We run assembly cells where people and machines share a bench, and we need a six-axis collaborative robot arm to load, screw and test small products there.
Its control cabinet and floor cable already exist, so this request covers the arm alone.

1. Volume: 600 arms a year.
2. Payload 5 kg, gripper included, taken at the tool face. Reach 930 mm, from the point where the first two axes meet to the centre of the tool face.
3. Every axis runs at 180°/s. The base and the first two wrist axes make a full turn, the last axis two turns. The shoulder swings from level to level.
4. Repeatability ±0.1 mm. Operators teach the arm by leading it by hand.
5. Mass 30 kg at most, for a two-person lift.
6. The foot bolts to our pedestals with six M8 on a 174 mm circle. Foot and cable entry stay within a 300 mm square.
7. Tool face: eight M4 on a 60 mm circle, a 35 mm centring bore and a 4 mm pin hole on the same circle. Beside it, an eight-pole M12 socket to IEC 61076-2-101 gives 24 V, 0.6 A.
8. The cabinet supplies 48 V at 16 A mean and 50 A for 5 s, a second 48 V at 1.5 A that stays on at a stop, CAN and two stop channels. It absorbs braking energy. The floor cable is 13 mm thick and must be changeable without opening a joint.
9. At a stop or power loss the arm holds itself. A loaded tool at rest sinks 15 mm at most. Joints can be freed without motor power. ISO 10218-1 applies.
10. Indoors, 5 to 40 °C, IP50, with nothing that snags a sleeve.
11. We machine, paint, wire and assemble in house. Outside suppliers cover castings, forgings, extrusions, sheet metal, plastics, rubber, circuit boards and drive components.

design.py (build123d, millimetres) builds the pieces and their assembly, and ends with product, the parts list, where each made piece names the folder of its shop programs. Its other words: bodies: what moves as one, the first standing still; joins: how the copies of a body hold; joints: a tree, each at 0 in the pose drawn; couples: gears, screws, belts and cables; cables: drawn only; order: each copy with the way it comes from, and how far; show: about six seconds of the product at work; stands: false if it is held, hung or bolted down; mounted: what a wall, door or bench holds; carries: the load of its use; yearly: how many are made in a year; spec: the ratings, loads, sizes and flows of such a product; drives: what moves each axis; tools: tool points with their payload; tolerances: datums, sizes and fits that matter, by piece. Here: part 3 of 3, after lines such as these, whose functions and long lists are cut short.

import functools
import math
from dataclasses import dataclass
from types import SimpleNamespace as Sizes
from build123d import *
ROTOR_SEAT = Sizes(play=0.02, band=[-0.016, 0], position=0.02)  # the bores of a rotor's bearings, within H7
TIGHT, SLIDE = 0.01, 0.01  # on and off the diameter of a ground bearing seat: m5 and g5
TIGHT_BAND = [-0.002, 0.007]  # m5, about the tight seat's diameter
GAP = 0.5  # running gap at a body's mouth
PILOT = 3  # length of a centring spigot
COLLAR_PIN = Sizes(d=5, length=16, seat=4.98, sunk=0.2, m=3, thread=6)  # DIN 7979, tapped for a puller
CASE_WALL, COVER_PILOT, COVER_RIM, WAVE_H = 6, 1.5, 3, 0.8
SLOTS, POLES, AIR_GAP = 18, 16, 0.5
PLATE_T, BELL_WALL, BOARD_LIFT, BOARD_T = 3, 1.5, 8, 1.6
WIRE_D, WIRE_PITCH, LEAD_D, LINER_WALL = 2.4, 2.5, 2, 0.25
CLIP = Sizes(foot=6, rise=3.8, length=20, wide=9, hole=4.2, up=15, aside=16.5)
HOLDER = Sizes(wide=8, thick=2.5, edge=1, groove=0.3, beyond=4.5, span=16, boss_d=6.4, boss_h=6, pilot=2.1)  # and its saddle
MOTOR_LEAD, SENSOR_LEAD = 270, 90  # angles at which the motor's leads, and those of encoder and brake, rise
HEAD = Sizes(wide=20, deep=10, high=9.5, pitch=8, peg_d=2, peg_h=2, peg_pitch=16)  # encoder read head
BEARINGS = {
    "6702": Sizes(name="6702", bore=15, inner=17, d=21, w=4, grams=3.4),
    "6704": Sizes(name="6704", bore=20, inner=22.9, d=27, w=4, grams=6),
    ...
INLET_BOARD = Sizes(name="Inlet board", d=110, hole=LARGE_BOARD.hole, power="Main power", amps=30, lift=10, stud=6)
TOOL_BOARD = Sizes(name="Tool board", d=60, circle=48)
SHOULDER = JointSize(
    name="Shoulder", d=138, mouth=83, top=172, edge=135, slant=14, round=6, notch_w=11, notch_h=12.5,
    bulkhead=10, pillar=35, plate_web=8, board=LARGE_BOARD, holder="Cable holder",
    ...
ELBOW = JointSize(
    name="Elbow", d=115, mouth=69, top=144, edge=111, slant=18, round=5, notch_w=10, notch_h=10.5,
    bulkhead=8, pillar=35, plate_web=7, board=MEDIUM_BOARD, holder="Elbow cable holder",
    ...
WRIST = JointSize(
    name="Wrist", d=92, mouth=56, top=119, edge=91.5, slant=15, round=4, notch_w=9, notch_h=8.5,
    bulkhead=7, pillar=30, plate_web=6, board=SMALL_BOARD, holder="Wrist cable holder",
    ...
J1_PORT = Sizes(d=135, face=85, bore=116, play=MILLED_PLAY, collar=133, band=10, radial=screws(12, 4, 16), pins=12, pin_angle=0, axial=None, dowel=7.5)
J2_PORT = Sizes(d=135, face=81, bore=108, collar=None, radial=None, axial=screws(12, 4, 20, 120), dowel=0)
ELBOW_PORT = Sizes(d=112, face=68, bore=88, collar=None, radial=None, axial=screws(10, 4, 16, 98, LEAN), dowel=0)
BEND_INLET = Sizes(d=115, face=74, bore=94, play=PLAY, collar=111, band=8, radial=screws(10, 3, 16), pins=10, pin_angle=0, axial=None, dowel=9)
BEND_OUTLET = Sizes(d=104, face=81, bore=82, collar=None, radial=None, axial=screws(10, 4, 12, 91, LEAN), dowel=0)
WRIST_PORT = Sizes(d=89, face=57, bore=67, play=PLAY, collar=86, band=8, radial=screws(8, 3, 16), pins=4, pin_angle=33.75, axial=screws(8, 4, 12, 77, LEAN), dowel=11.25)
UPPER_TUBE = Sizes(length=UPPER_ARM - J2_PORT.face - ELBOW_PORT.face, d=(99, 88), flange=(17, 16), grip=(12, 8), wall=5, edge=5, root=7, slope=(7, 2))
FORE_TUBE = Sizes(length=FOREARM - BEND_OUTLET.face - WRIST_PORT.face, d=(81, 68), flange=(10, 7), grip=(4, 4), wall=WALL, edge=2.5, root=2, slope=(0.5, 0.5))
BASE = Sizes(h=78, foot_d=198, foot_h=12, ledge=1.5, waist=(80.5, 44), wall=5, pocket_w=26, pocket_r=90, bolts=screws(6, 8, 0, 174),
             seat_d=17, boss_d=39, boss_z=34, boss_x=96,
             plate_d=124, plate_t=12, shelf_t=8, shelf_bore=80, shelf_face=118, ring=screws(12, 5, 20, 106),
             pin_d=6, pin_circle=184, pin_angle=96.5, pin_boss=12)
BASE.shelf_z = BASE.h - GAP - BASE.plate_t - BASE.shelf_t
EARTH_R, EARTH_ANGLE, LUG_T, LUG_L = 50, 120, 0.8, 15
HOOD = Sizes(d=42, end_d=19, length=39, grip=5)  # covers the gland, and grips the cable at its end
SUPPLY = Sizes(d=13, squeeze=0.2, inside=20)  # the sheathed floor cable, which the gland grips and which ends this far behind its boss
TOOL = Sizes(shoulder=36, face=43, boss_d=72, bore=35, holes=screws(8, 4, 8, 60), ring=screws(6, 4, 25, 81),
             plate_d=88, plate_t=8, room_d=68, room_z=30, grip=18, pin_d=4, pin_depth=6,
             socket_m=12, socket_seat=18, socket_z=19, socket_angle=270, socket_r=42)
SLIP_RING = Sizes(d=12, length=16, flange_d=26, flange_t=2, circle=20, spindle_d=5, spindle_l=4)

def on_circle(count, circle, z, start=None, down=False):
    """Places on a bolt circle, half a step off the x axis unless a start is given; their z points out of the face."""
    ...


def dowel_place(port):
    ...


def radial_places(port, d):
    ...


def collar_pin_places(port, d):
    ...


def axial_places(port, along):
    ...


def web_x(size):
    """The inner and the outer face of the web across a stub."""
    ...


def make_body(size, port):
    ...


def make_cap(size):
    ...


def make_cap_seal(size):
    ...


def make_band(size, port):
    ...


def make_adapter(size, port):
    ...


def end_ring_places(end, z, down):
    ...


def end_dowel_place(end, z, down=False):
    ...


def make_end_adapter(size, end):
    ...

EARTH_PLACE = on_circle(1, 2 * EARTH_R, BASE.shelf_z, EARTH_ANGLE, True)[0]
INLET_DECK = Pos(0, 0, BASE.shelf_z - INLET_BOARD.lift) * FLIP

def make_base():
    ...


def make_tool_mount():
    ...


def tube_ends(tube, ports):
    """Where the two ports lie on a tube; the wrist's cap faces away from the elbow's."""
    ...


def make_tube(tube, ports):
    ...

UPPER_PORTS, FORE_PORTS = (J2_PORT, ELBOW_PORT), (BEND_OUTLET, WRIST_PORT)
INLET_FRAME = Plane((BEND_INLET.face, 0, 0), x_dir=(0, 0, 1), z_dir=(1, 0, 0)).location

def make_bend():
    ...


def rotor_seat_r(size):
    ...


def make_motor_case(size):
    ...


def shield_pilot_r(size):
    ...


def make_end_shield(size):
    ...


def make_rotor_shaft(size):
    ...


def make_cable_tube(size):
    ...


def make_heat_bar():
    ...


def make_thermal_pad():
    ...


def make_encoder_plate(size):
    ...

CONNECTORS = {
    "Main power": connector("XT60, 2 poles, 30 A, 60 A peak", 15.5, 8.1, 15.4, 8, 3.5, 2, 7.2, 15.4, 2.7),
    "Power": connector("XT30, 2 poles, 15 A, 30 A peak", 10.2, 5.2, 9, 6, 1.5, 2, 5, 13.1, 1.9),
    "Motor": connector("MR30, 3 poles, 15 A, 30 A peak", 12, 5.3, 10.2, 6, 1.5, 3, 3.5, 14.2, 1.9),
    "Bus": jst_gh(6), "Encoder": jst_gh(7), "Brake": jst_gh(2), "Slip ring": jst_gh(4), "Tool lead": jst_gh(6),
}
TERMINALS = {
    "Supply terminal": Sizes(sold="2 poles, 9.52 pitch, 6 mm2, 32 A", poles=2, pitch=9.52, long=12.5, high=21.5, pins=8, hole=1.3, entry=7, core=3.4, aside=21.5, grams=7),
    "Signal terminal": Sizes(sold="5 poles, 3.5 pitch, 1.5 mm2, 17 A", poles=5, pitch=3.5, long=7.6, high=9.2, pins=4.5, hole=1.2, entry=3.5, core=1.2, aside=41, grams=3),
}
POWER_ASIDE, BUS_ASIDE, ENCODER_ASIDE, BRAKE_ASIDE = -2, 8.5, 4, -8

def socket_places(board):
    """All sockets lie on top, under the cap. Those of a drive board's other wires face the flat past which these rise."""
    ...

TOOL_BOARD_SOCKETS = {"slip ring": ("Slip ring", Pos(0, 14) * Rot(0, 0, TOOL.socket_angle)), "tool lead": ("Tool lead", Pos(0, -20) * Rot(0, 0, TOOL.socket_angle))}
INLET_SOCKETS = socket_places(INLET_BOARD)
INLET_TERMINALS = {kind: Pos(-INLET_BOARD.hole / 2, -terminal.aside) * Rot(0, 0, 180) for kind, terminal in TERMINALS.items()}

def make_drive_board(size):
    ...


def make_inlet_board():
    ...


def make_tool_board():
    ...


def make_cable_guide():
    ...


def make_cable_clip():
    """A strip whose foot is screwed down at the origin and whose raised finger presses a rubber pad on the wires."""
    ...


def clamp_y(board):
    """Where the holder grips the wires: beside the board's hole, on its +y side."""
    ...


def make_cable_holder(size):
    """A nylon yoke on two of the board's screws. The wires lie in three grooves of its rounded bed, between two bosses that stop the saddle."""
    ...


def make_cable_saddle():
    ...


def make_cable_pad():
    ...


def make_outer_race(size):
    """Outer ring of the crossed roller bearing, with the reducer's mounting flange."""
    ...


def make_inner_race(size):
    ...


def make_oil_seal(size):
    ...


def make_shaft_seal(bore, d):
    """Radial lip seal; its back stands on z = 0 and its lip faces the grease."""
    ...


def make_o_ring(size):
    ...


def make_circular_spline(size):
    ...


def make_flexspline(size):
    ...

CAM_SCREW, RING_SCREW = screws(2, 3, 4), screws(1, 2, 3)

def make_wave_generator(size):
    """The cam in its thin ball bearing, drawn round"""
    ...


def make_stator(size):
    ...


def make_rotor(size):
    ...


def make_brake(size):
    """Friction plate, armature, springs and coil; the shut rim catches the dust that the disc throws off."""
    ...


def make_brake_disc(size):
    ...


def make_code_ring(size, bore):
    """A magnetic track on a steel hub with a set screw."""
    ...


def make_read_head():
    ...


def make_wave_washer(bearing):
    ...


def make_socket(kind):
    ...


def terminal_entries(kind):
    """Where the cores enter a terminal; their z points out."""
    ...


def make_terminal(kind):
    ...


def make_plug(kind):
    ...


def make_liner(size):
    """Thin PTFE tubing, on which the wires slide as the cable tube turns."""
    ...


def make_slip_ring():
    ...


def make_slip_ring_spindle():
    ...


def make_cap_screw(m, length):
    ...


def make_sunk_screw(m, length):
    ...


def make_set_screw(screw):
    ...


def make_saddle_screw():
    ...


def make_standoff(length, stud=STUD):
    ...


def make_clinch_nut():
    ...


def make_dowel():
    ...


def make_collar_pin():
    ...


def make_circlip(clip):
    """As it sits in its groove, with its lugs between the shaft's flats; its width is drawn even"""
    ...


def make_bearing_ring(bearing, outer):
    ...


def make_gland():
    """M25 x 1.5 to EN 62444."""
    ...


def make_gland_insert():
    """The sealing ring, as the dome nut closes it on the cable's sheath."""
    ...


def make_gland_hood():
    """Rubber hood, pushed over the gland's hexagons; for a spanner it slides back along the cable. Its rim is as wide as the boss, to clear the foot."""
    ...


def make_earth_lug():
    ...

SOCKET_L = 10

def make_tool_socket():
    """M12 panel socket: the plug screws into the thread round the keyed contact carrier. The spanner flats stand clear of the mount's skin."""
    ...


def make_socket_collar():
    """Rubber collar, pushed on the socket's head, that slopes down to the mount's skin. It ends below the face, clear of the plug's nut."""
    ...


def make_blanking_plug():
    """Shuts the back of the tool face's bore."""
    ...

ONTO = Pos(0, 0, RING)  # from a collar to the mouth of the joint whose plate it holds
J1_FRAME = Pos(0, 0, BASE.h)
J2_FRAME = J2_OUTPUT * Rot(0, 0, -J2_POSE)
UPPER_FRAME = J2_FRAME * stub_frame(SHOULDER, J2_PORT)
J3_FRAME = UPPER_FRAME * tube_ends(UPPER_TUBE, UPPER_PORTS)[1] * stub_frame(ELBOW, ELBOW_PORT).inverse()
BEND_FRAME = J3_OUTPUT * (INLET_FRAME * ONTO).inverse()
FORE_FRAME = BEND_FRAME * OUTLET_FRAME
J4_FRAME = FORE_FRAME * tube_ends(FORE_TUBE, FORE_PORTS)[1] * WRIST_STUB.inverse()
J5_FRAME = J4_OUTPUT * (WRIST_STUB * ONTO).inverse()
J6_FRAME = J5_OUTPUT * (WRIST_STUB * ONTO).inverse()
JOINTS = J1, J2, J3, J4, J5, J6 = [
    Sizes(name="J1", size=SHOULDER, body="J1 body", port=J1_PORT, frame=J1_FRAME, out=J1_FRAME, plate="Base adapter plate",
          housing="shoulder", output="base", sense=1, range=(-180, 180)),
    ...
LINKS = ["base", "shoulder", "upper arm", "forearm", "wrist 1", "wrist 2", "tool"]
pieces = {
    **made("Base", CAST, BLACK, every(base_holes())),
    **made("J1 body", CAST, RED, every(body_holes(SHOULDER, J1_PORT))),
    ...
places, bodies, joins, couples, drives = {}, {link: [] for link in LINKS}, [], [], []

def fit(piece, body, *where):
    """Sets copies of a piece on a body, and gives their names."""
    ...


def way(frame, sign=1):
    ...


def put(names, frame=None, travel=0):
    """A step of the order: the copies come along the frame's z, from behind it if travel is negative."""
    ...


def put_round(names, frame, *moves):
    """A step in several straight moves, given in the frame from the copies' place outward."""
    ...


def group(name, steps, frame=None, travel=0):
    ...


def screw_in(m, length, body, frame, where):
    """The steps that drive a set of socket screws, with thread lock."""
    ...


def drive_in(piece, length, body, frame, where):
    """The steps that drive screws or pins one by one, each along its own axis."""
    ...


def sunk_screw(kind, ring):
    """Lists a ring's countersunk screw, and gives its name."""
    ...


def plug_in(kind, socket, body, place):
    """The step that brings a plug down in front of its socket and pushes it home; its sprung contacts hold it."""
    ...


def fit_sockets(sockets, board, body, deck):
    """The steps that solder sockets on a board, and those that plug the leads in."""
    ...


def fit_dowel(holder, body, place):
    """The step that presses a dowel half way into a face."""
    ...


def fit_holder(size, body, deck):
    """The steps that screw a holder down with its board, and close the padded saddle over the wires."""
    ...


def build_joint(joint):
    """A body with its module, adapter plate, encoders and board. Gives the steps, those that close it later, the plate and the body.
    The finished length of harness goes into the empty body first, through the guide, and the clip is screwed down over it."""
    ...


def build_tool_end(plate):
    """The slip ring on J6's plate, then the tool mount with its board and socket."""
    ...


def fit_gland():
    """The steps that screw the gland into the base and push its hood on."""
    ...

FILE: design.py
def build_inlet():
    """The board under the base's shelf, where the floor cable ends and J1's harness is held and plugged in."""
    board = fit(INLET_BOARD.name, "base", INLET_DECK)
    soldered, plugged = fit_sockets(INLET_SOCKETS, board, "base", INLET_DECK)
    terminals = [fit(kind, "base", INLET_DECK * Pos(0, 0, BOARD_T) * place) for kind, place in INLET_TERMINALS.items()]
    joins.extend([*terminal, *board, "solder"] for terminal in terminals)
    return [
        put(fit("Inlet standoff", "base", *[INLET_DECK * p for p in on_circle(4, SHOULDER.post_circle, -INLET_BOARD.lift)]), INLET_DECK, BASE.h),
        *group("inlet board set", [put(board), *soldered, *[put(terminal, INLET_DECK, 10) for terminal in terminals]], INLET_DECK, BASE.h),
        *screw_in(3, 6, "base", INLET_DECK, on_circle(4, SHOULDER.post_circle, BOARD_T)[2:]), *fit_holder(SHOULDER, "base", INLET_DECK), *plugged]


# The tails of J2 and J3 are coupled at the upper tube's mouth, and pushed back into it
COUPLINGS = {kind: UPPER_FRAME * Plane((x, -CONNECTORS[kind].high / 2, UPPER_TUBE.length - 50), x_dir=(0, 0, 1), z_dir=(0, 1, 0)).location
             for kind, x in (("Power", -4), ("Bus", 8))}


def couple_tails():
    steps = []
    for kind, place in COUPLINGS.items():
        socket = fit(f"{kind} coupling", "upper arm", place)
        steps += group(f"{kind} coupling set", [put(socket), plug_in(kind, socket, "upper arm", place)], UPPER_FRAME, 70)
    return steps


def close_collar(joint, port, plate, casting):
    """Radial screws and fitted pins fix a joint's adapter plate in its neighbour's collar; a band is stretched over them."""
    face = joint.out * ONTO.inverse()
    pins = drive_in("Collar pin", COLLAR_PIN.length, joint.output, face, collar_pin_places(port, port.collar - 2 * COLLAR_PIN.sunk))
    joins.extend([*step["put"], *piece, "press"] for step in pins for piece in (plate, casting))
    return [*drive_in(sunk_screw("Countersunk", port.radial), port.radial.length, joint.output, face, radial_places(port, port.collar)), *pins,
            {"put": fit(f"{joint.size.name} seam band", joint.output, face), "in_place": "opened"}]  # a closed ring, parked on the stub beforehand


def bolt_flange(tube, ports, end, body, frame):
    """Each screw comes in from the side, along the tube's flank, and drops into its recess."""
    ring = ports[end].axial
    name, lift = sunk_screw("Flange", ring), ring.length + tube.flange[end] - tube.grip[end] + 3
    where = [frame * tube_ends(tube, ports)[end] * place for place in axial_places(ports[end], tube.grip[end])]
    return [put_round([one], place, (0, 0, lift), (60, 0, 0)) for one, place in zip(fit(name, body, *where), where)]


def build_arm():
    built = {joint.name: build_joint(joint) for joint in JOINTS}

    def joint_set(joint, frame=None, travel=0):
        return group(f"{joint.name} joint", built[joint.name].steps, frame, travel)

    base = [put(fit("Base", "base", Pos())),
            *fit_gland(),
            put(fit("Earth lug", "base", EARTH_PLACE), EARTH_PLACE, 10), *screw_in(4, 8, "base", EARTH_PLACE, [Pos(0, 0, LUG_T)])]
    shoulder = [*joint_set(J1), *joint_set(J2, J2_FRAME, 20), *close_collar(J2, J1_PORT, built["J2"].plate, built["J1"].body),
                fit_dowel(built["J1"].plate, "base", J1_FRAME * end_dowel_place(BASE, -GAP - BASE.plate_t, True)),
                *group("base set", base, J1_FRAME, -20),
                *screw_in(BASE.ring.m, BASE.ring.length, "base", Pos(), end_ring_places(BASE, BASE.shelf_z, True)), *build_inlet()]
    return [
        *group("shoulder set", shoulder),
        put(fit("Upper tube", "upper arm", UPPER_FRAME), UPPER_FRAME, 15), *bolt_flange(UPPER_TUBE, UPPER_PORTS, 0, "upper arm", UPPER_FRAME),
        *couple_tails(), *joint_set(J3, UPPER_FRAME, 15), *bolt_flange(UPPER_TUBE, UPPER_PORTS, 1, "upper arm", UPPER_FRAME),
        *group("bend set", [put(bend := fit("Bend", "forearm", BEND_FRAME)),
                            fit_dowel(bend, "forearm", BEND_FRAME * INLET_FRAME * dowel_place(BEND_INLET)),
                            fit_dowel(bend, "forearm", FORE_FRAME * dowel_place(BEND_OUTLET))], J3_FRAME, -20),
        *close_collar(J3, BEND_INLET, built["J3"].plate, bend),
        put(fit("Forearm tube", "forearm", FORE_FRAME), FORE_FRAME, 15), *bolt_flange(FORE_TUBE, FORE_PORTS, 0, "forearm", FORE_FRAME),
        *joint_set(J4, FORE_FRAME, 15), *bolt_flange(FORE_TUBE, FORE_PORTS, 1, "forearm", FORE_FRAME),
        *joint_set(J5, J4_FRAME, -20), *close_collar(J4, WRIST_PORT, built["J4"].plate, built["J5"].body),
        *joint_set(J6, J5_FRAME, -20), *close_collar(J5, WRIST_PORT, built["J5"].plate, built["J6"].body),
        *build_tool_end(built["J6"].plate),
        *[step for joint in JOINTS for step in built[joint.name].closing]]


# ---------------------------------------------------------------- harness
MINUS, PLUS, BUS = -1, 0, 1  # the three strands lie side by side
LOOP_ASIDE, LOOP_RISE, LOOP_LEAN = 28, 20, 3.5
RISER_OUT = {0: 0, SENSOR_LEAD: 0.2, MOTOR_LEAD: 0.5}  # beyond a board's full radius, so that the bends into the plugs clear its cut edge
EDGE_BEND, BUS_VEER = 3, 7.5  # the radius of those bends, in diameters; the bus cable veers toward the flat's middle, away from the body's wall
COIL = Sizes(r=7.4, lead=2.5, veer=3, climb=6, high=8.2)  # the free turn between a holder and its plugs
SLACK = Sizes(aside=30, step=35, bights=4)  # in the upper tube
STRANDS = {PLUS: "red plastic", MINUS: "black plastic", BUS: "white plastic"}


def wire(d, finish, corners):
    """A wire along corners (body, point, radius), each rounded to that radius, or to three and a half diameters, as near as its legs allow."""
    points = [point for _, point, _ in corners]
    legs = [b - a for a, b in zip(points, points[1:])]
    wants = [0, *((corner[2] or 3.5 * d) * math.tan(math.radians(a.get_angle(b) / 2)) for corner, a, b in zip(corners[1:], legs, legs[1:])), 0]
    room = [min(1, leg.length / (a + b + 1e-9)) for leg, a, b in zip(legs, wants, wants[1:])]
    through = [[corners[0][0], points[0], legs[0].normalized()]]
    for k in range(1, len(legs)):
        cut, before, after = wants[k] * min(room[k - 1], room[k]), legs[k - 1].normalized(), legs[k].normalized()
        through += [[corners[k][0], points[k] - before * cut, before], [corners[k][0], points[k] + after * cut, after]]
    through.append([corners[-1][0], points[-1], legs[-1].normalized()])
    through = [b for a, b in zip([None, *through], through) if not a or (b[1] - a[1]).length > 0.5]
    return {"d": d, "finish": finish, "through": [[body, [round(v, 2) for v in point], [round(v, 3) for v in along]] for body, point, along in through]}


def route(body, frame, *points):
    """Corners in a frame; a fourth figure is the radius of the bend there."""
    return [(body, (frame * Pos(*point[:3])).position, sum(point[3:])) for point in points]

def plug_mouth(kind, place, across=0):
    """Where a wire leaves a plug, with x pointing along the wire."""
    return place * Pos(CONNECTORS[kind].grip, across, CONNECTORS[kind].high / 2)


def board_mouth(board, socket, across=0):
    return Pos(0, 0, BOARD_T) * plug_mouth(*socket_places(board)[socket], across)


def strand_mouth(board, strand, end):
    if strand == BUS:
        return board_mouth(board, f"{end} bus").position
    return board_mouth(board, f"{end} power", (strand + 0.5) * CONNECTORS[board.power].pitch).position


def riser_r(size, angle):
    """How far from the axis a wire rises past a flat of the board."""
    return size.board.d / 2 + RISER_OUT[angle]


def holder_run(board, body, deck, strand):
    """From a board's inward plugs through a free turn, which leaves them their stroke, and through the holder to the board's hole."""
    x, (x0, y0, z0), end = strand * WIRE_PITCH, strand_mouth(board, strand, "tube"), clamp_y(board) + HOLDER.wide / 2 + 1
    r, bed, high = COIL.r + WIRE_PITCH - x, BOARD_T + HOLDER.thick - HOLDER.groove + WIRE_D / 2, BOARD_T + COIL.high
    back = POWER_ASIDE + (CONNECTORS[board.power].wide + WIRE_PITCH) / 2 if strand == BUS else y0
    near, wide, far = x - COIL.veer, x - COIL.veer + 2 * r + 1, end + COIL.lead + r
    return route(body, deck, (x0, y0, z0), (x0 + 3.5, y0, z0), (x0 + 17, back, high), (wide, back, high, r), (wide, far, high, r),
                 (near, far, BOARD_T + COIL.climb, r), (x, end, bed, COIL.r), (x, 0, bed, COIL.r))


def tube_run(joint, strand):
    """From the board into the cable tube. Two bights as wide as its bore give the strands their slack; they lie untwisted at mid range."""
    size, x = joint.size, strand * WIRE_PITCH
    aside = math.sqrt(((size.tube_bore - WIRE_D) / 2 - LINER_WALL) ** 2 - WIRE_PITCH ** 2)
    top = size.board_z + BOARD_T - BOARD_LIFT
    step = (top - size.case_z) / 4
    return holder_run(size.board, joint.housing, joint.frame * Pos(0, 0, size.board_z), strand) + route(
        joint.housing, joint.frame, (x, 0, top), (x, aside, top - step), (x, -aside, top - 3 * step), (x, 0, size.case_z))


def side_run(joint, strand):
    """From the board's outward plugs, down past its flat, under the clip and out through the guide."""
    size, step = joint.size, strand * WIRE_PITCH
    (x0, y0, z0), x, y = strand_mouth(size.board, strand, "side") + (0, 0, size.board_z), web_x(size)[0] - WIRE_D / 2, step - LOOP_ASIDE
    down, high, low = riser_r(size, 0), size.mouth + LOOP_RISE - step, size.mouth + step
    over = [(down, y0 - veer, z0 - veer, EDGE_BEND * WIRE_D) for veer in ((0, BUS_VEER) if strand == BUS else (0,))]
    return route(joint.housing, joint.frame, (x0, y0, z0), *over, (*over[-1][:2], high + CLIP.wide / 2), (x - LOOP_LEAN, y, high + CLIP.wide / 2),
                 (x, y, low), (x, 0, low), (size.r + 5, 0, low))


def plate_run(joint, x):
    """Where a strand leaves the cable tube at the adapter plate."""
    return route(joint.output, joint.out, (x, 0, PILOT))


def coupling_ends(strand):
    """Where a strand enters its coupling in the upper tube, and where it leaves."""
    kind = "Bus" if strand == BUS else "Power"
    plug = CONNECTORS[kind]
    mouth = plug_mouth(kind, COUPLINGS[kind], 0 if strand == BUS else (strand + 0.5) * plug.pitch)
    back = -plug.grip - plug.long
    return route("upper arm", mouth, (back - 15, 0, 0), (back, 0, 0)), route("upper arm", mouth, (0, 0, 0), (10, 0, 0))


def harness(strand):
    """One strand of the chain from the inlet board to J6's slip ring, as its lengths; each is made and tested with its plugs on."""
    y, (lower, upper) = strand * WIRE_PITCH, coupling_ends(strand)
    slack = route("upper arm", UPPER_FRAME, (y, 0, 10), *[(y, SLACK.aside * (-1) ** k, SLACK.step * (k + 1)) for k in range(SLACK.bights)])
    spindle = SLIP_RING.length + SLIP_RING.spindle_l - WRIST.plate_web
    twist, corner = route(J3.housing, J3_FRAME * Rot(0, 0, 45), (y, 0, ELBOW.case_z / 2)), route("forearm", BEND_FRAME, (40 - y, 0, -y), (-y, 0, 40 - y))
    lengths = [
        holder_run(INLET_BOARD, "base", INLET_DECK, strand) + plate_run(J1, y) + tube_run(J1, strand)[::-1],
        side_run(J1, strand) + plate_run(J2, y) + tube_run(J2, strand)[::-1],
        side_run(J2, strand) + slack + lower,
        upper + side_run(J3, strand)[::-1],
        tube_run(J3, strand) + twist + plate_run(J3, -y) + corner + side_run(J4, strand)[::-1],
        tube_run(J4, strand) + plate_run(J4, y) + side_run(J5, strand)[::-1],
        tube_run(J5, strand) + plate_run(J5, y) + side_run(J6, strand)[::-1]]
    return lengths + [tube_run(J6, strand) + route(J6.housing, J6_FRAME, (y / 2, 0, spindle))] * (strand != PLUS)  # the motors' 48 V ends at J6


def leads(joint):
    """Motor phases, brake pair and encoder cable: each runs outward from its part, up past a flat of the board and in to its plug."""
    size = joint.size

    def lead(d, finish, socket, across, angle, r, z):
        x, y, top = (Pos(0, 0, size.board_z) * Rot(0, 0, -angle) * board_mouth(size.board, socket, across)).position
        up = riser_r(size, angle)
        return wire(d, finish, route(joint.housing, joint.frame * Rot(0, 0, angle), (r, y, z), (up, y, z), (up, y, top, EDGE_BEND * d), (x, y, top)))

    winding_z, brake_r = size.stack_z + size.stack + size.end_turns / 2, math.sqrt(size.brake_d ** 2 / 4 - BRAKE_ASIDE ** 2)
    return [*[lead(LEAD_D, f"{colour} plastic", "motor", k * CONNECTORS["Motor"].pitch, MOTOR_LEAD, size.stator_d / 2 - 2.5, winding_z)
              for k, colour in ((-1, "yellow"), (0, "blue"), (1, "brown"))],
            *[lead(1.2, "orange plastic", "brake", k * 0.65, SENSOR_LEAD, brake_r, size.cover_z + size.brake_h - 3) for k in (-1, 1)],
            lead(LEAD_D, "grey plastic", "encoder", 0, SENSOR_LEAD, size.code_d / 2 + AIR_GAP + HEAD.deep, size.plate_z - HEAD.high + 2)]


def tool_leads():
    """From the slip ring to the tool board, with a loop that lets the mount be held aside for plugging; from the board to the tool socket."""
    deck = Pos(0, 0, BOARD_LIFT + BOARD_T - TOOL.room_z)
    (_, y0, z), (_, y1, _) = [(deck * plug_mouth(*socket)).position for socket in TOOL_BOARD_SOCKETS.values()]
    start, high, wide, back = -WRIST.plate_web - SLIP_RING.flange_t, z + 3, TOOL_BOARD.circle / 2, SOCKET_L - TOOL.socket_r
    loop = [(0, 0, start), (0, 0, high), (wide, 0, high), (wide - 6, wide, high), (-wide + 6, wide, high), (-wide, -10, high), (0, -10, z), (0, y0, z)]
    tail = [(0, y1, z), (0, y1 - 3, z), (0, back + 3, -TOOL.socket_z), (0, back, -TOOL.socket_z)]
    return [wire(LEAD_D, "grey plastic", route("tool", J6_FRAME, *points)) for points in (loop, tail)]


def supply_cable():
    """The floor cable from the hood's mouth inward. Its cores fan out of the sheath to the inlet board's terminals and to the earth screw."""
    end = Pos(SUPPLY.inside - BASE.boss_x, 0, BASE.boss_z)
    colours = {"Supply terminal": ("black", "red"), "Signal terminal": ("orange", "yellow", "blue", "white", "grey")}
    starts = {"Supply terminal": [(-3.6, -1, 12), (0, -1, 10)], "Signal terminal": [(3.6, -1.3 * k, 5) for k in range(-2, 3)]}  # y, z, straight length
    cables = [wire(SUPPLY.d, "black rubber", route("base", end, (-SUPPLY.inside - HOOD.length, 0, 0), (0, 0, 0)))]
    for kind, place in INLET_TERMINALS.items():
        for entry, colour, (y, z, straight) in zip(terminal_entries(kind), colours[kind], starts[kind]):
            x1, y1, z1 = (end.inverse() * INLET_DECK * Pos(0, 0, BOARD_T) * place * entry).position
            points = (0, y, z), (straight, y, z), (x1 - 24, y1, z), (x1 - 6, y1, z1), (x1 + TERMINALS[kind].pins, y1, z1)
            cables.append(wire(TERMINALS[kind].core, f"{colour} plastic", route("base", end, *points)))
    high, lug = BASE.shelf_z - 3 - BASE.boss_z, route("base", EARTH_PLACE, (-LUG_L - 12, 0, 2.2), (-LUG_L, 0, 2.2))
    return cables + [wire(WIRE_D, "green plastic", route("base", end, (0, 0, 3.6), (9, 0, 3.6), (9, 0, high), (42, 0, high)) + lug)]


def motor_tolerances(size):
    """The bearing seats of case and end shield lie in line with their pilots; the shaft's hold their rings against the wave generator's thrust."""
    front, rear = (z + size.bearing.w / 2 for z in (size.front_z, size.rear_z))
    front_seat, rear_seat = ({"at": [rotor_seat_r(size), 0, z], "size": ROTOR_SEAT.band, "position": ROTOR_SEAT.position} for z in (front, rear))
    rim, pilot = [size.post_circle / 2, 0, size.case_z], [shield_pilot_r(size), 0, size.case_z - COVER_PILOT / 2]
    return {
        f"{size.name} motor case": {"features": [front_seat]},
        f"{size.name} end shield": {"datums": [rim, pilot], "features": [rear_seat, {"at": pilot, "size": "h6"}]},
        f"{size.name} rotor shaft": {"features": [{"at": [(size.bearing.bore + TIGHT) / 2, 0, z], "size": TIGHT_BAND} for z in (front, rear)]}}


def copies(name, part):
    return [place * part for place in places[name]]


order = build_arm()

if __name__ == "__main__":
    assembly = Compound(children=[
        *copies("Base", make_base()),  # Base
        *copies("J1 body", make_body(SHOULDER, J1_PORT)),  # J1 body
        *copies("J2 body", make_body(SHOULDER, J2_PORT)),  # J2 body
        *copies("Elbow body", make_body(ELBOW, ELBOW_PORT)),  # Elbow body
        *copies("Wrist body", make_body(WRIST, WRIST_PORT)),  # Wrist body
        *copies("Upper tube", make_tube(UPPER_TUBE, UPPER_PORTS)),  # Upper tube
        *copies("Bend", make_bend()),  # Bend
        *copies("Forearm tube", make_tube(FORE_TUBE, FORE_PORTS)),  # Forearm tube
        *copies("Tool mount", make_tool_mount()),  # Tool mount
        *copies("Base adapter plate", make_end_adapter(SHOULDER, BASE)),  # Base adapter plate
        *copies("Shoulder adapter plate", make_adapter(SHOULDER, J1_PORT)),  # Shoulder adapter plate
        *copies("Elbow adapter plate", make_adapter(ELBOW, BEND_INLET)),  # Elbow adapter plate
        *copies("Wrist adapter plate", make_adapter(WRIST, WRIST_PORT)),  # Wrist adapter plate
        *copies("Tool adapter plate", make_end_adapter(WRIST, TOOL)),  # Tool adapter plate
        *copies("Shoulder cap", make_cap(SHOULDER)),  # Shoulder cap
        *copies("Shoulder cap seal", make_cap_seal(SHOULDER)),  # Shoulder cap seal
        *copies("Shoulder seam band", make_band(SHOULDER, J1_PORT)),  # Shoulder seam band
        *copies("Shoulder motor case", make_motor_case(SHOULDER)),  # Shoulder motor case
        *copies("Shoulder end shield", make_end_shield(SHOULDER)),  # Shoulder end shield
        *copies("Shoulder rotor shaft", make_rotor_shaft(SHOULDER)),  # Shoulder rotor shaft
        *copies("Shoulder cable tube", make_cable_tube(SHOULDER)),  # Shoulder cable tube
        *copies("Shoulder encoder plate", make_encoder_plate(SHOULDER)),  # Shoulder encoder plate
        *copies("Shoulder output bearing outer ring", make_outer_race(SHOULDER)),  # Shoulder output bearing outer ring
        *copies("Shoulder output bearing inner ring", make_inner_race(SHOULDER)),  # Shoulder output bearing inner ring
        *copies("Shoulder circular spline", make_circular_spline(SHOULDER)),  # Shoulder circular spline
        *copies("Shoulder flexspline", make_flexspline(SHOULDER)),  # Shoulder flexspline
        *copies("Shoulder wave generator", make_wave_generator(SHOULDER)),  # Shoulder wave generator
        *copies("Shoulder oil seal", make_oil_seal(SHOULDER)),  # Shoulder oil seal
        *copies("Shoulder O-ring", make_o_ring(SHOULDER)),  # Shoulder O-ring
        *copies("Shoulder tube liner", make_liner(SHOULDER)),  # Shoulder tube liner
        *copies("Shoulder stator", make_stator(SHOULDER)),  # Shoulder stator
        *copies("Shoulder rotor", make_rotor(SHOULDER)),  # Shoulder rotor
        *copies("Shoulder brake", make_brake(SHOULDER)),  # Shoulder brake
        *copies("Shoulder brake disc", make_brake_disc(SHOULDER)),  # Shoulder brake disc
        *copies("Shoulder motor encoder ring", make_code_ring(SHOULDER, SHOULDER.code_seat)),  # Shoulder motor encoder ring
        *copies("Shoulder output encoder ring", make_code_ring(SHOULDER, SHOULDER.steady.bore)),  # Shoulder output encoder ring
        *copies("Shoulder encoder read head", make_read_head()),  # Shoulder encoder read head
        *copies("Standoff M3x35", make_standoff(SHOULDER.standoff)),  # Standoff M3x35
        *copies("Elbow cap", make_cap(ELBOW)),  # Elbow cap
        *copies("Elbow cap seal", make_cap_seal(ELBOW)),  # Elbow cap seal
        *copies("Elbow seam band", make_band(ELBOW, BEND_INLET)),  # Elbow seam band
        *copies("Elbow motor case", make_motor_case(ELBOW)),  # Elbow motor case
        *copies("Elbow end shield", make_end_shield(ELBOW)),  # Elbow end shield
        *copies("Elbow rotor shaft", make_rotor_shaft(ELBOW)),  # Elbow rotor shaft
        *copies("Elbow cable tube", make_cable_tube(ELBOW)),  # Elbow cable tube
        *copies("Elbow encoder plate", make_encoder_plate(ELBOW)),  # Elbow encoder plate
        *copies("Elbow output bearing outer ring", make_outer_race(ELBOW)),  # Elbow output bearing outer ring
        *copies("Elbow output bearing inner ring", make_inner_race(ELBOW)),  # Elbow output bearing inner ring
        *copies("Elbow circular spline", make_circular_spline(ELBOW)),  # Elbow circular spline
        *copies("Elbow flexspline", make_flexspline(ELBOW)),  # Elbow flexspline
        *copies("Elbow wave generator", make_wave_generator(ELBOW)),  # Elbow wave generator
        *copies("Elbow oil seal", make_oil_seal(ELBOW)),  # Elbow oil seal
        *copies("Elbow O-ring", make_o_ring(ELBOW)),  # Elbow O-ring
        *copies("Elbow tube liner", make_liner(ELBOW)),  # Elbow tube liner
        *copies("Elbow stator", make_stator(ELBOW)),  # Elbow stator
        *copies("Elbow rotor", make_rotor(ELBOW)),  # Elbow rotor
        *copies("Elbow brake", make_brake(ELBOW)),  # Elbow brake
        *copies("Elbow brake disc", make_brake_disc(ELBOW)),  # Elbow brake disc
        *copies("Elbow motor encoder ring", make_code_ring(ELBOW, ELBOW.code_seat)),  # Elbow motor encoder ring
        *copies("Elbow output encoder ring", make_code_ring(ELBOW, ELBOW.steady.bore)),  # Elbow output encoder ring
        *copies("Elbow encoder read head", make_read_head()),  # Elbow encoder read head
        *copies("Standoff M3x30", make_standoff(ELBOW.standoff)),  # Standoff M3x30
        *copies("Wrist cap", make_cap(WRIST)),  # Wrist cap
        *copies("Wrist cap seal", make_cap_seal(WRIST)),  # Wrist cap seal
        *copies("Wrist seam band", make_band(WRIST, WRIST_PORT)),  # Wrist seam band
        *copies("Wrist motor case", make_motor_case(WRIST)),  # Wrist motor case
        *copies("Wrist end shield", make_end_shield(WRIST)),  # Wrist end shield
        *copies("Wrist rotor shaft", make_rotor_shaft(WRIST)),  # Wrist rotor shaft
        *copies("Wrist cable tube", make_cable_tube(WRIST)),  # Wrist cable tube
        *copies("Wrist encoder plate", make_encoder_plate(WRIST)),  # Wrist encoder plate
        *copies("Wrist output bearing outer ring", make_outer_race(WRIST)),  # Wrist output bearing outer ring
        *copies("Wrist output bearing inner ring", make_inner_race(WRIST)),  # Wrist output bearing inner ring
        *copies("Wrist circular spline", make_circular_spline(WRIST)),  # Wrist circular spline
        *copies("Wrist flexspline", make_flexspline(WRIST)),  # Wrist flexspline
        *copies("Wrist wave generator", make_wave_generator(WRIST)),  # Wrist wave generator
        *copies("Wrist oil seal", make_oil_seal(WRIST)),  # Wrist oil seal
        *copies("Wrist O-ring", make_o_ring(WRIST)),  # Wrist O-ring
        *copies("Wrist tube liner", make_liner(WRIST)),  # Wrist tube liner
        *copies("Wrist stator", make_stator(WRIST)),  # Wrist stator
        *copies("Wrist rotor", make_rotor(WRIST)),  # Wrist rotor
        *copies("Wrist brake", make_brake(WRIST)),  # Wrist brake
        *copies("Wrist brake disc", make_brake_disc(WRIST)),  # Wrist brake disc
        *copies("Wrist motor encoder ring", make_code_ring(WRIST, WRIST.code_seat)),  # Wrist motor encoder ring
        *copies("Wrist output encoder ring", make_code_ring(WRIST, WRIST.steady.bore)),  # Wrist output encoder ring
        *copies("Wrist encoder read head", make_read_head()),  # Wrist encoder read head
        *copies("Standoff M3x25", make_standoff(WRIST.standoff)),  # Standoff M3x25
        *copies("Large drive board", make_drive_board(SHOULDER)),  # Large drive board
        *copies("Medium drive board", make_drive_board(ELBOW)),  # Medium drive board
        *copies("Small drive board", make_drive_board(WRIST)),  # Small drive board
        *copies("Tool board", make_tool_board()),  # Tool board
        *copies("Inlet board", make_inlet_board()),  # Inlet board
        *copies("Inlet standoff", make_standoff(INLET_BOARD.lift, INLET_BOARD.stud)),  # Inlet standoff
        *copies("Supply terminal", make_terminal("Supply terminal")),  # Supply terminal
        *copies("Signal terminal", make_terminal("Signal terminal")),  # Signal terminal
        *copies("Heat bar", make_heat_bar()),  # Heat bar
        *copies("Thermal pad", make_thermal_pad()),  # Thermal pad
        *copies("Cable guide", make_cable_guide()),  # Cable guide
        *copies("Cable clip", make_cable_clip()),  # Cable clip
        *copies("Clinch nut", make_clinch_nut()),  # Clinch nut
        *copies("Cable holder", make_cable_holder(SHOULDER)),  # Cable holder
        *copies("Elbow cable holder", make_cable_holder(ELBOW)),  # Elbow cable holder
        *copies("Wrist cable holder", make_cable_holder(WRIST)),  # Wrist cable holder
        *copies("Cable saddle", make_cable_saddle()),  # Cable saddle
        *copies("Saddle screw", make_saddle_screw()),  # Saddle screw
        *copies("Cable pad", make_cable_pad()),  # Cable pad
        *copies("Board standoff", make_standoff(BOARD_LIFT)),  # Board standoff
        *copies("Main power socket", make_socket("Main power")),  # Main power socket
        *copies("Main power plug", make_plug("Main power")),  # Main power plug
        *copies("Power socket", make_socket("Power")),  # Power socket
        *copies("Power plug", make_plug("Power")),  # Power plug
        *copies("Motor socket", make_socket("Motor")),  # Motor socket
        *copies("Motor plug", make_plug("Motor")),  # Motor plug
        *copies("Bus socket", make_socket("Bus")),  # Bus socket
        *copies("Bus plug", make_plug("Bus")),  # Bus plug
        *copies("Encoder socket", make_socket("Encoder")),  # Encoder socket
        *copies("Encoder plug", make_plug("Encoder")),  # Encoder plug
        *copies("Brake socket", make_socket("Brake")),  # Brake socket
        *copies("Brake plug", make_plug("Brake")),  # Brake plug
        *copies("Slip ring socket", make_socket("Slip ring")),  # Slip ring socket
        *copies("Slip ring plug", make_plug("Slip ring")),  # Slip ring plug
        *copies("Tool lead socket", make_socket("Tool lead")),  # Tool lead socket
        *copies("Tool lead plug", make_plug("Tool lead")),  # Tool lead plug
        *copies("Power coupling", make_socket("Power")),  # Power coupling
        *copies("Bus coupling", make_socket("Bus")),  # Bus coupling
        *copies("Slip ring", make_slip_ring()),  # Slip ring
        *copies("Slip ring spindle", make_slip_ring_spindle()),  # Slip ring spindle
        *copies("Blanking plug", make_blanking_plug()),  # Blanking plug
        *copies("Bearing 6702 inner ring", make_bearing_ring(BEARINGS["6702"], outer=False)),  # Bearing 6702 inner ring
        *copies("Bearing 6702 outer ring", make_bearing_ring(BEARINGS["6702"], outer=True)),  # Bearing 6702 outer ring
        *copies("Bearing 6704 inner ring", make_bearing_ring(BEARINGS["6704"], outer=False)),  # Bearing 6704 inner ring
        *copies("Bearing 6704 outer ring", make_bearing_ring(BEARINGS["6704"], outer=True)),  # Bearing 6704 outer ring
        *copies("Bearing 6803 inner ring", make_bearing_ring(BEARINGS["6803"], outer=False)),  # Bearing 6803 inner ring
        *copies("Bearing 6803 outer ring", make_bearing_ring(BEARINGS["6803"], outer=True)),  # Bearing 6803 outer ring
        *copies("Bearing 6805 inner ring", make_bearing_ring(BEARINGS["6805"], outer=False)),  # Bearing 6805 inner ring
        *copies("Bearing 6805 outer ring", make_bearing_ring(BEARINGS["6805"], outer=True)),  # Bearing 6805 outer ring
        *copies("Bearing 6806 inner ring", make_bearing_ring(BEARINGS["6806"], outer=False)),  # Bearing 6806 inner ring
        *copies("Bearing 6806 outer ring", make_bearing_ring(BEARINGS["6806"], outer=True)),  # Bearing 6806 outer ring
        *copies("Wave washer 42", make_wave_washer(SHOULDER.bearing)),  # Wave washer 42
        *copies("Wave washer 37", make_wave_washer(ELBOW.bearing)),  # Wave washer 37
        *copies("Wave washer 27", make_wave_washer(WRIST.bearing)),  # Wave washer 27
        *copies("Retaining ring 30", make_circlip(SHOULDER.circlip)),  # Retaining ring 30
        *copies("Retaining ring 25", make_circlip(ELBOW.circlip)),  # Retaining ring 25
        *copies("Retaining ring 20", make_circlip(WRIST.circlip)),  # Retaining ring 20
        *copies("Shaft seal 30x40", make_shaft_seal(*SHOULDER.case_seal)),  # Shaft seal 30x40
        *copies("Shaft seal 25x35", make_shaft_seal(*SHOULDER.nose_seal)),  # Shaft seal 25x35
        *copies("Shaft seal 22x30", make_shaft_seal(*ELBOW.nose_seal)),  # Shaft seal 22x30
        *copies("Shaft seal 20x26", make_shaft_seal(*WRIST.case_seal)),  # Shaft seal 20x26
        *copies("Shaft seal 18x26", make_shaft_seal(*WRIST.nose_seal)),  # Shaft seal 18x26
        *copies("Set screw M2x3, thread lock", make_set_screw(RING_SCREW)),  # Set screw M2x3, thread lock
        *copies("Set screw M3x4, thread lock", make_set_screw(CAM_SCREW)),  # Set screw M3x4, thread lock
        *copies("Dowel", make_dowel()),  # Dowel
        *copies("Collar pin", make_collar_pin()),  # Collar pin
        *copies("Cable gland", make_gland()),  # Cable gland
        *copies("Gland insert", make_gland_insert()),  # Gland insert
        *copies("Earth lug", make_earth_lug()),  # Earth lug
        *copies("Gland hood", make_gland_hood()),  # Gland hood
        *copies("Socket collar", make_socket_collar()),  # Socket collar
        *copies("Tool socket", make_tool_socket()),  # Tool socket
        *copies("Cap screw M3x8, nylon patch", make_cap_screw(3, 8)),  # Cap screw M3x8, nylon patch
        *copies("Countersunk screw M3x16, thread lock", make_sunk_screw(3, 16)),  # Countersunk screw M3x16, thread lock
        *copies("Countersunk screw M4x16, thread lock", make_sunk_screw(4, 16)),  # Countersunk screw M4x16, thread lock
        *copies("Flange screw M4x12, thread lock", make_sunk_screw(4, 12)),  # Flange screw M4x12, thread lock
        *copies("Flange screw M4x16, thread lock", make_sunk_screw(4, 16)),  # Flange screw M4x16, thread lock
        *copies("Flange screw M4x20, thread lock", make_sunk_screw(4, 20)),  # Flange screw M4x20, thread lock
        *copies("Socket screw M3x12, thread lock", make_cap_screw(3, 12)),  # Socket screw M3x12, thread lock
        *copies("Socket screw M3x20, thread lock", make_cap_screw(3, 20)),  # Socket screw M3x20, thread lock
        *copies("Socket screw M3x25, thread lock", make_cap_screw(3, 25)),  # Socket screw M3x25, thread lock
        *copies("Socket screw M3x6, thread lock", make_cap_screw(3, 6)),  # Socket screw M3x6, thread lock
        *copies("Socket screw M3x8, thread lock", make_cap_screw(3, 8)),  # Socket screw M3x8, thread lock
        *copies("Socket screw M4x12, thread lock", make_cap_screw(4, 12)),  # Socket screw M4x12, thread lock
        *copies("Socket screw M4x20, thread lock", make_cap_screw(4, 20)),  # Socket screw M4x20, thread lock
        *copies("Socket screw M4x25, thread lock", make_cap_screw(4, 25)),  # Socket screw M4x25, thread lock
        *copies("Socket screw M4x30, thread lock", make_cap_screw(4, 30)),  # Socket screw M4x30, thread lock
        *copies("Socket screw M4x8, thread lock", make_cap_screw(4, 8)),  # Socket screw M4x8, thread lock
        *copies("Socket screw M5x16, thread lock", make_cap_screw(5, 16)),  # Socket screw M5x16, thread lock
        *copies("Socket screw M5x20, thread lock", make_cap_screw(5, 20)),  # Socket screw M5x20, thread lock
        *copies("Socket screw M5x35, thread lock", make_cap_screw(5, 35)),  # Socket screw M5x35, thread lock
        *copies("Socket screw M6x16, thread lock", make_cap_screw(6, 16)),  # Socket screw M6x16, thread lock
    ])

product = {
    "name": "Six-axis collaborative robot arm, 5 kg, 930 mm reach",
    "yearly": 600,
    "pieces": pieces,
    "bodies": bodies,
    "joins": joins,
    "joints": [
        *[{"name": joint.name, "type": "hinge", "on": on, "moves": moves, "at": joint.frame.position, "axis": way(joint.frame, joint.sense), "range": joint.range}
          for joint, on, moves in zip(JOINTS, LINKS, LINKS[1:])],
        *[{"name": f"{joint.name} rotor", "type": "hinge", "on": joint.housing, "moves": f"{joint.name} rotor",
           "at": (joint.frame * Pos(0, 0, joint.size.stack_z)).position, "axis": way(joint.frame, joint.sense)} for joint in JOINTS]],
    "couples": couples,
    "drives": drives,
    "tools": [{"on": "Tool mount-1", "at": (J6_FRAME * Pos(0, 0, -TOOL.face)).position, "payload_kg": 5}],
    # One sheathed floor cable (2 x 4 mm2, earth and five signal cores) is gripped by the gland and ends at the inlet board's terminals.
    #   J1's harness plugs into that board, so either can be changed without the other.
    # Motor rail, red and black strands (2.5 mm2 ETFE): 48 V, 16 A mean and 50 A for 5 s, from the cabinet's supply through its safety contactor.
    #   All six motors at rated torque and speed take 41 A, and the planner keeps their sum under 50. XT60 (30 A, 60 A peak) at J1 and J2;
    #   XT30 (15 A, 30 A peak) from J3 on, which takes 13 A rated and 24 A peak. No fuse lies in the chain: each bridge has its own, of 20, 10 or 5 A.
    #   Braking energy (250 J at 1.6 kW at most) runs back along these strands to the cabinet's chopper, which lies on the arm's side of the
    #   contactor and switches a 1.5 ohm 200 W braking resistor on at 53 V (1.9 kW), under the 57 V of the boards' surge clamps.
    # Control rail, two cores of the white strand: 48 V 1.5 A from a second supply that a stop doesn't cut, returning by the black strand.
    #   Behind a 1 A fuse on each board it feeds the brake, and 12 V 0.1 A (gate drivers) and 3.3 V 0.15 A (controller, encoders, CAN).
    # The white strand also holds the CAN pair and two stop channels. The cabinet's stop button opens both, and the contactor. Channel A shuts the
    #   gate drivers down, channel B cuts their supply, and the controller reads both back.
    # Each brake, by the orange pair: two switches in series, channel B's on its plus side and channel A's on its minus side. The controller closes
    #   them in turn and reads the coil's minus lead: it must be low with both open and high with only the plus side closed, or the arm doesn't start.
    # Without motor power a brake is lifted by both buttons under its joint's cap, or by the controller at the cabinet's release key, which closes
    #   only the two channels. With both supplies dead, the hand-held battery that comes with the arm takes the brake's own plug.
    # Each motor: its board's three-phase bridge, by the yellow, blue and brown leads; a thermistor beside the transistors limits its current.
    # Each pair of encoder rings: the read head, on the controller's SPI by the grey cable; the controller stores which turn its joint is on.
    # Tool: only the control rail and CAN pass J6's slip ring. The tool board gives its socket 24 V 0.6 A, two outputs and two inputs.
    # Green wire: protective earth, from the floor cable to its own screw in the base.
    "cables": [*[wire(WIRE_D, finish, length) for strand, finish in STRANDS.items() for length in harness(strand)],
               *[one for joint in JOINTS for one in leads(joint)], *tool_leads(), *supply_cable()],
    "order": order,  # as each link goes on, the tail that hangs from its stub is drawn through its neighbour's cable tube, plugs first
    "show": [
        {"move": {"J1": -35, "J2": -60, "J3": 10, "J4": -40, "J5": 45}, "seconds": 1.4},
        {"move": {"J2": -80, "J3": -5, "J4": -5}, "seconds": 0.9},
        {"move": {"J2": -60, "J3": 10, "J4": -40}, "seconds": 0.8},
        {"move": {"J1": 100, "J2": -75, "J3": 30, "J4": -45, "J6": 180}, "seconds": 2},
        {"move": {"J2": -95, "J3": 20, "J4": -15}, "seconds": 0.9},
        {"move": {"J1": 0, "J2": 0, "J3": 0, "J4": 0, "J5": 0, "J6": 0}, "seconds": 2}],
    "tolerances": {"together": [["J1 body", "Shoulder adapter plate"], ["Bend", "Elbow adapter plate"], ["Wrist body", "Wrist adapter plate"]],
                   **motor_tolerances(SHOULDER), **motor_tolerances(ELBOW), **motor_tolerances(WRIST)},
    "stands": False,
    "mounted": ["Base-1"],
    "carries": [{"on": ["Tool mount-1"], "newtons": 49}],
    "spec": {"grams": 25000, "volts": 48, "watts": 760, "ip": 50,
             "mates": [["Base-1", f"PCD {BASE.bolts.circle}"], ["Tool mount-1", f"PCD {TOOL.holes.circle}"]]},
}
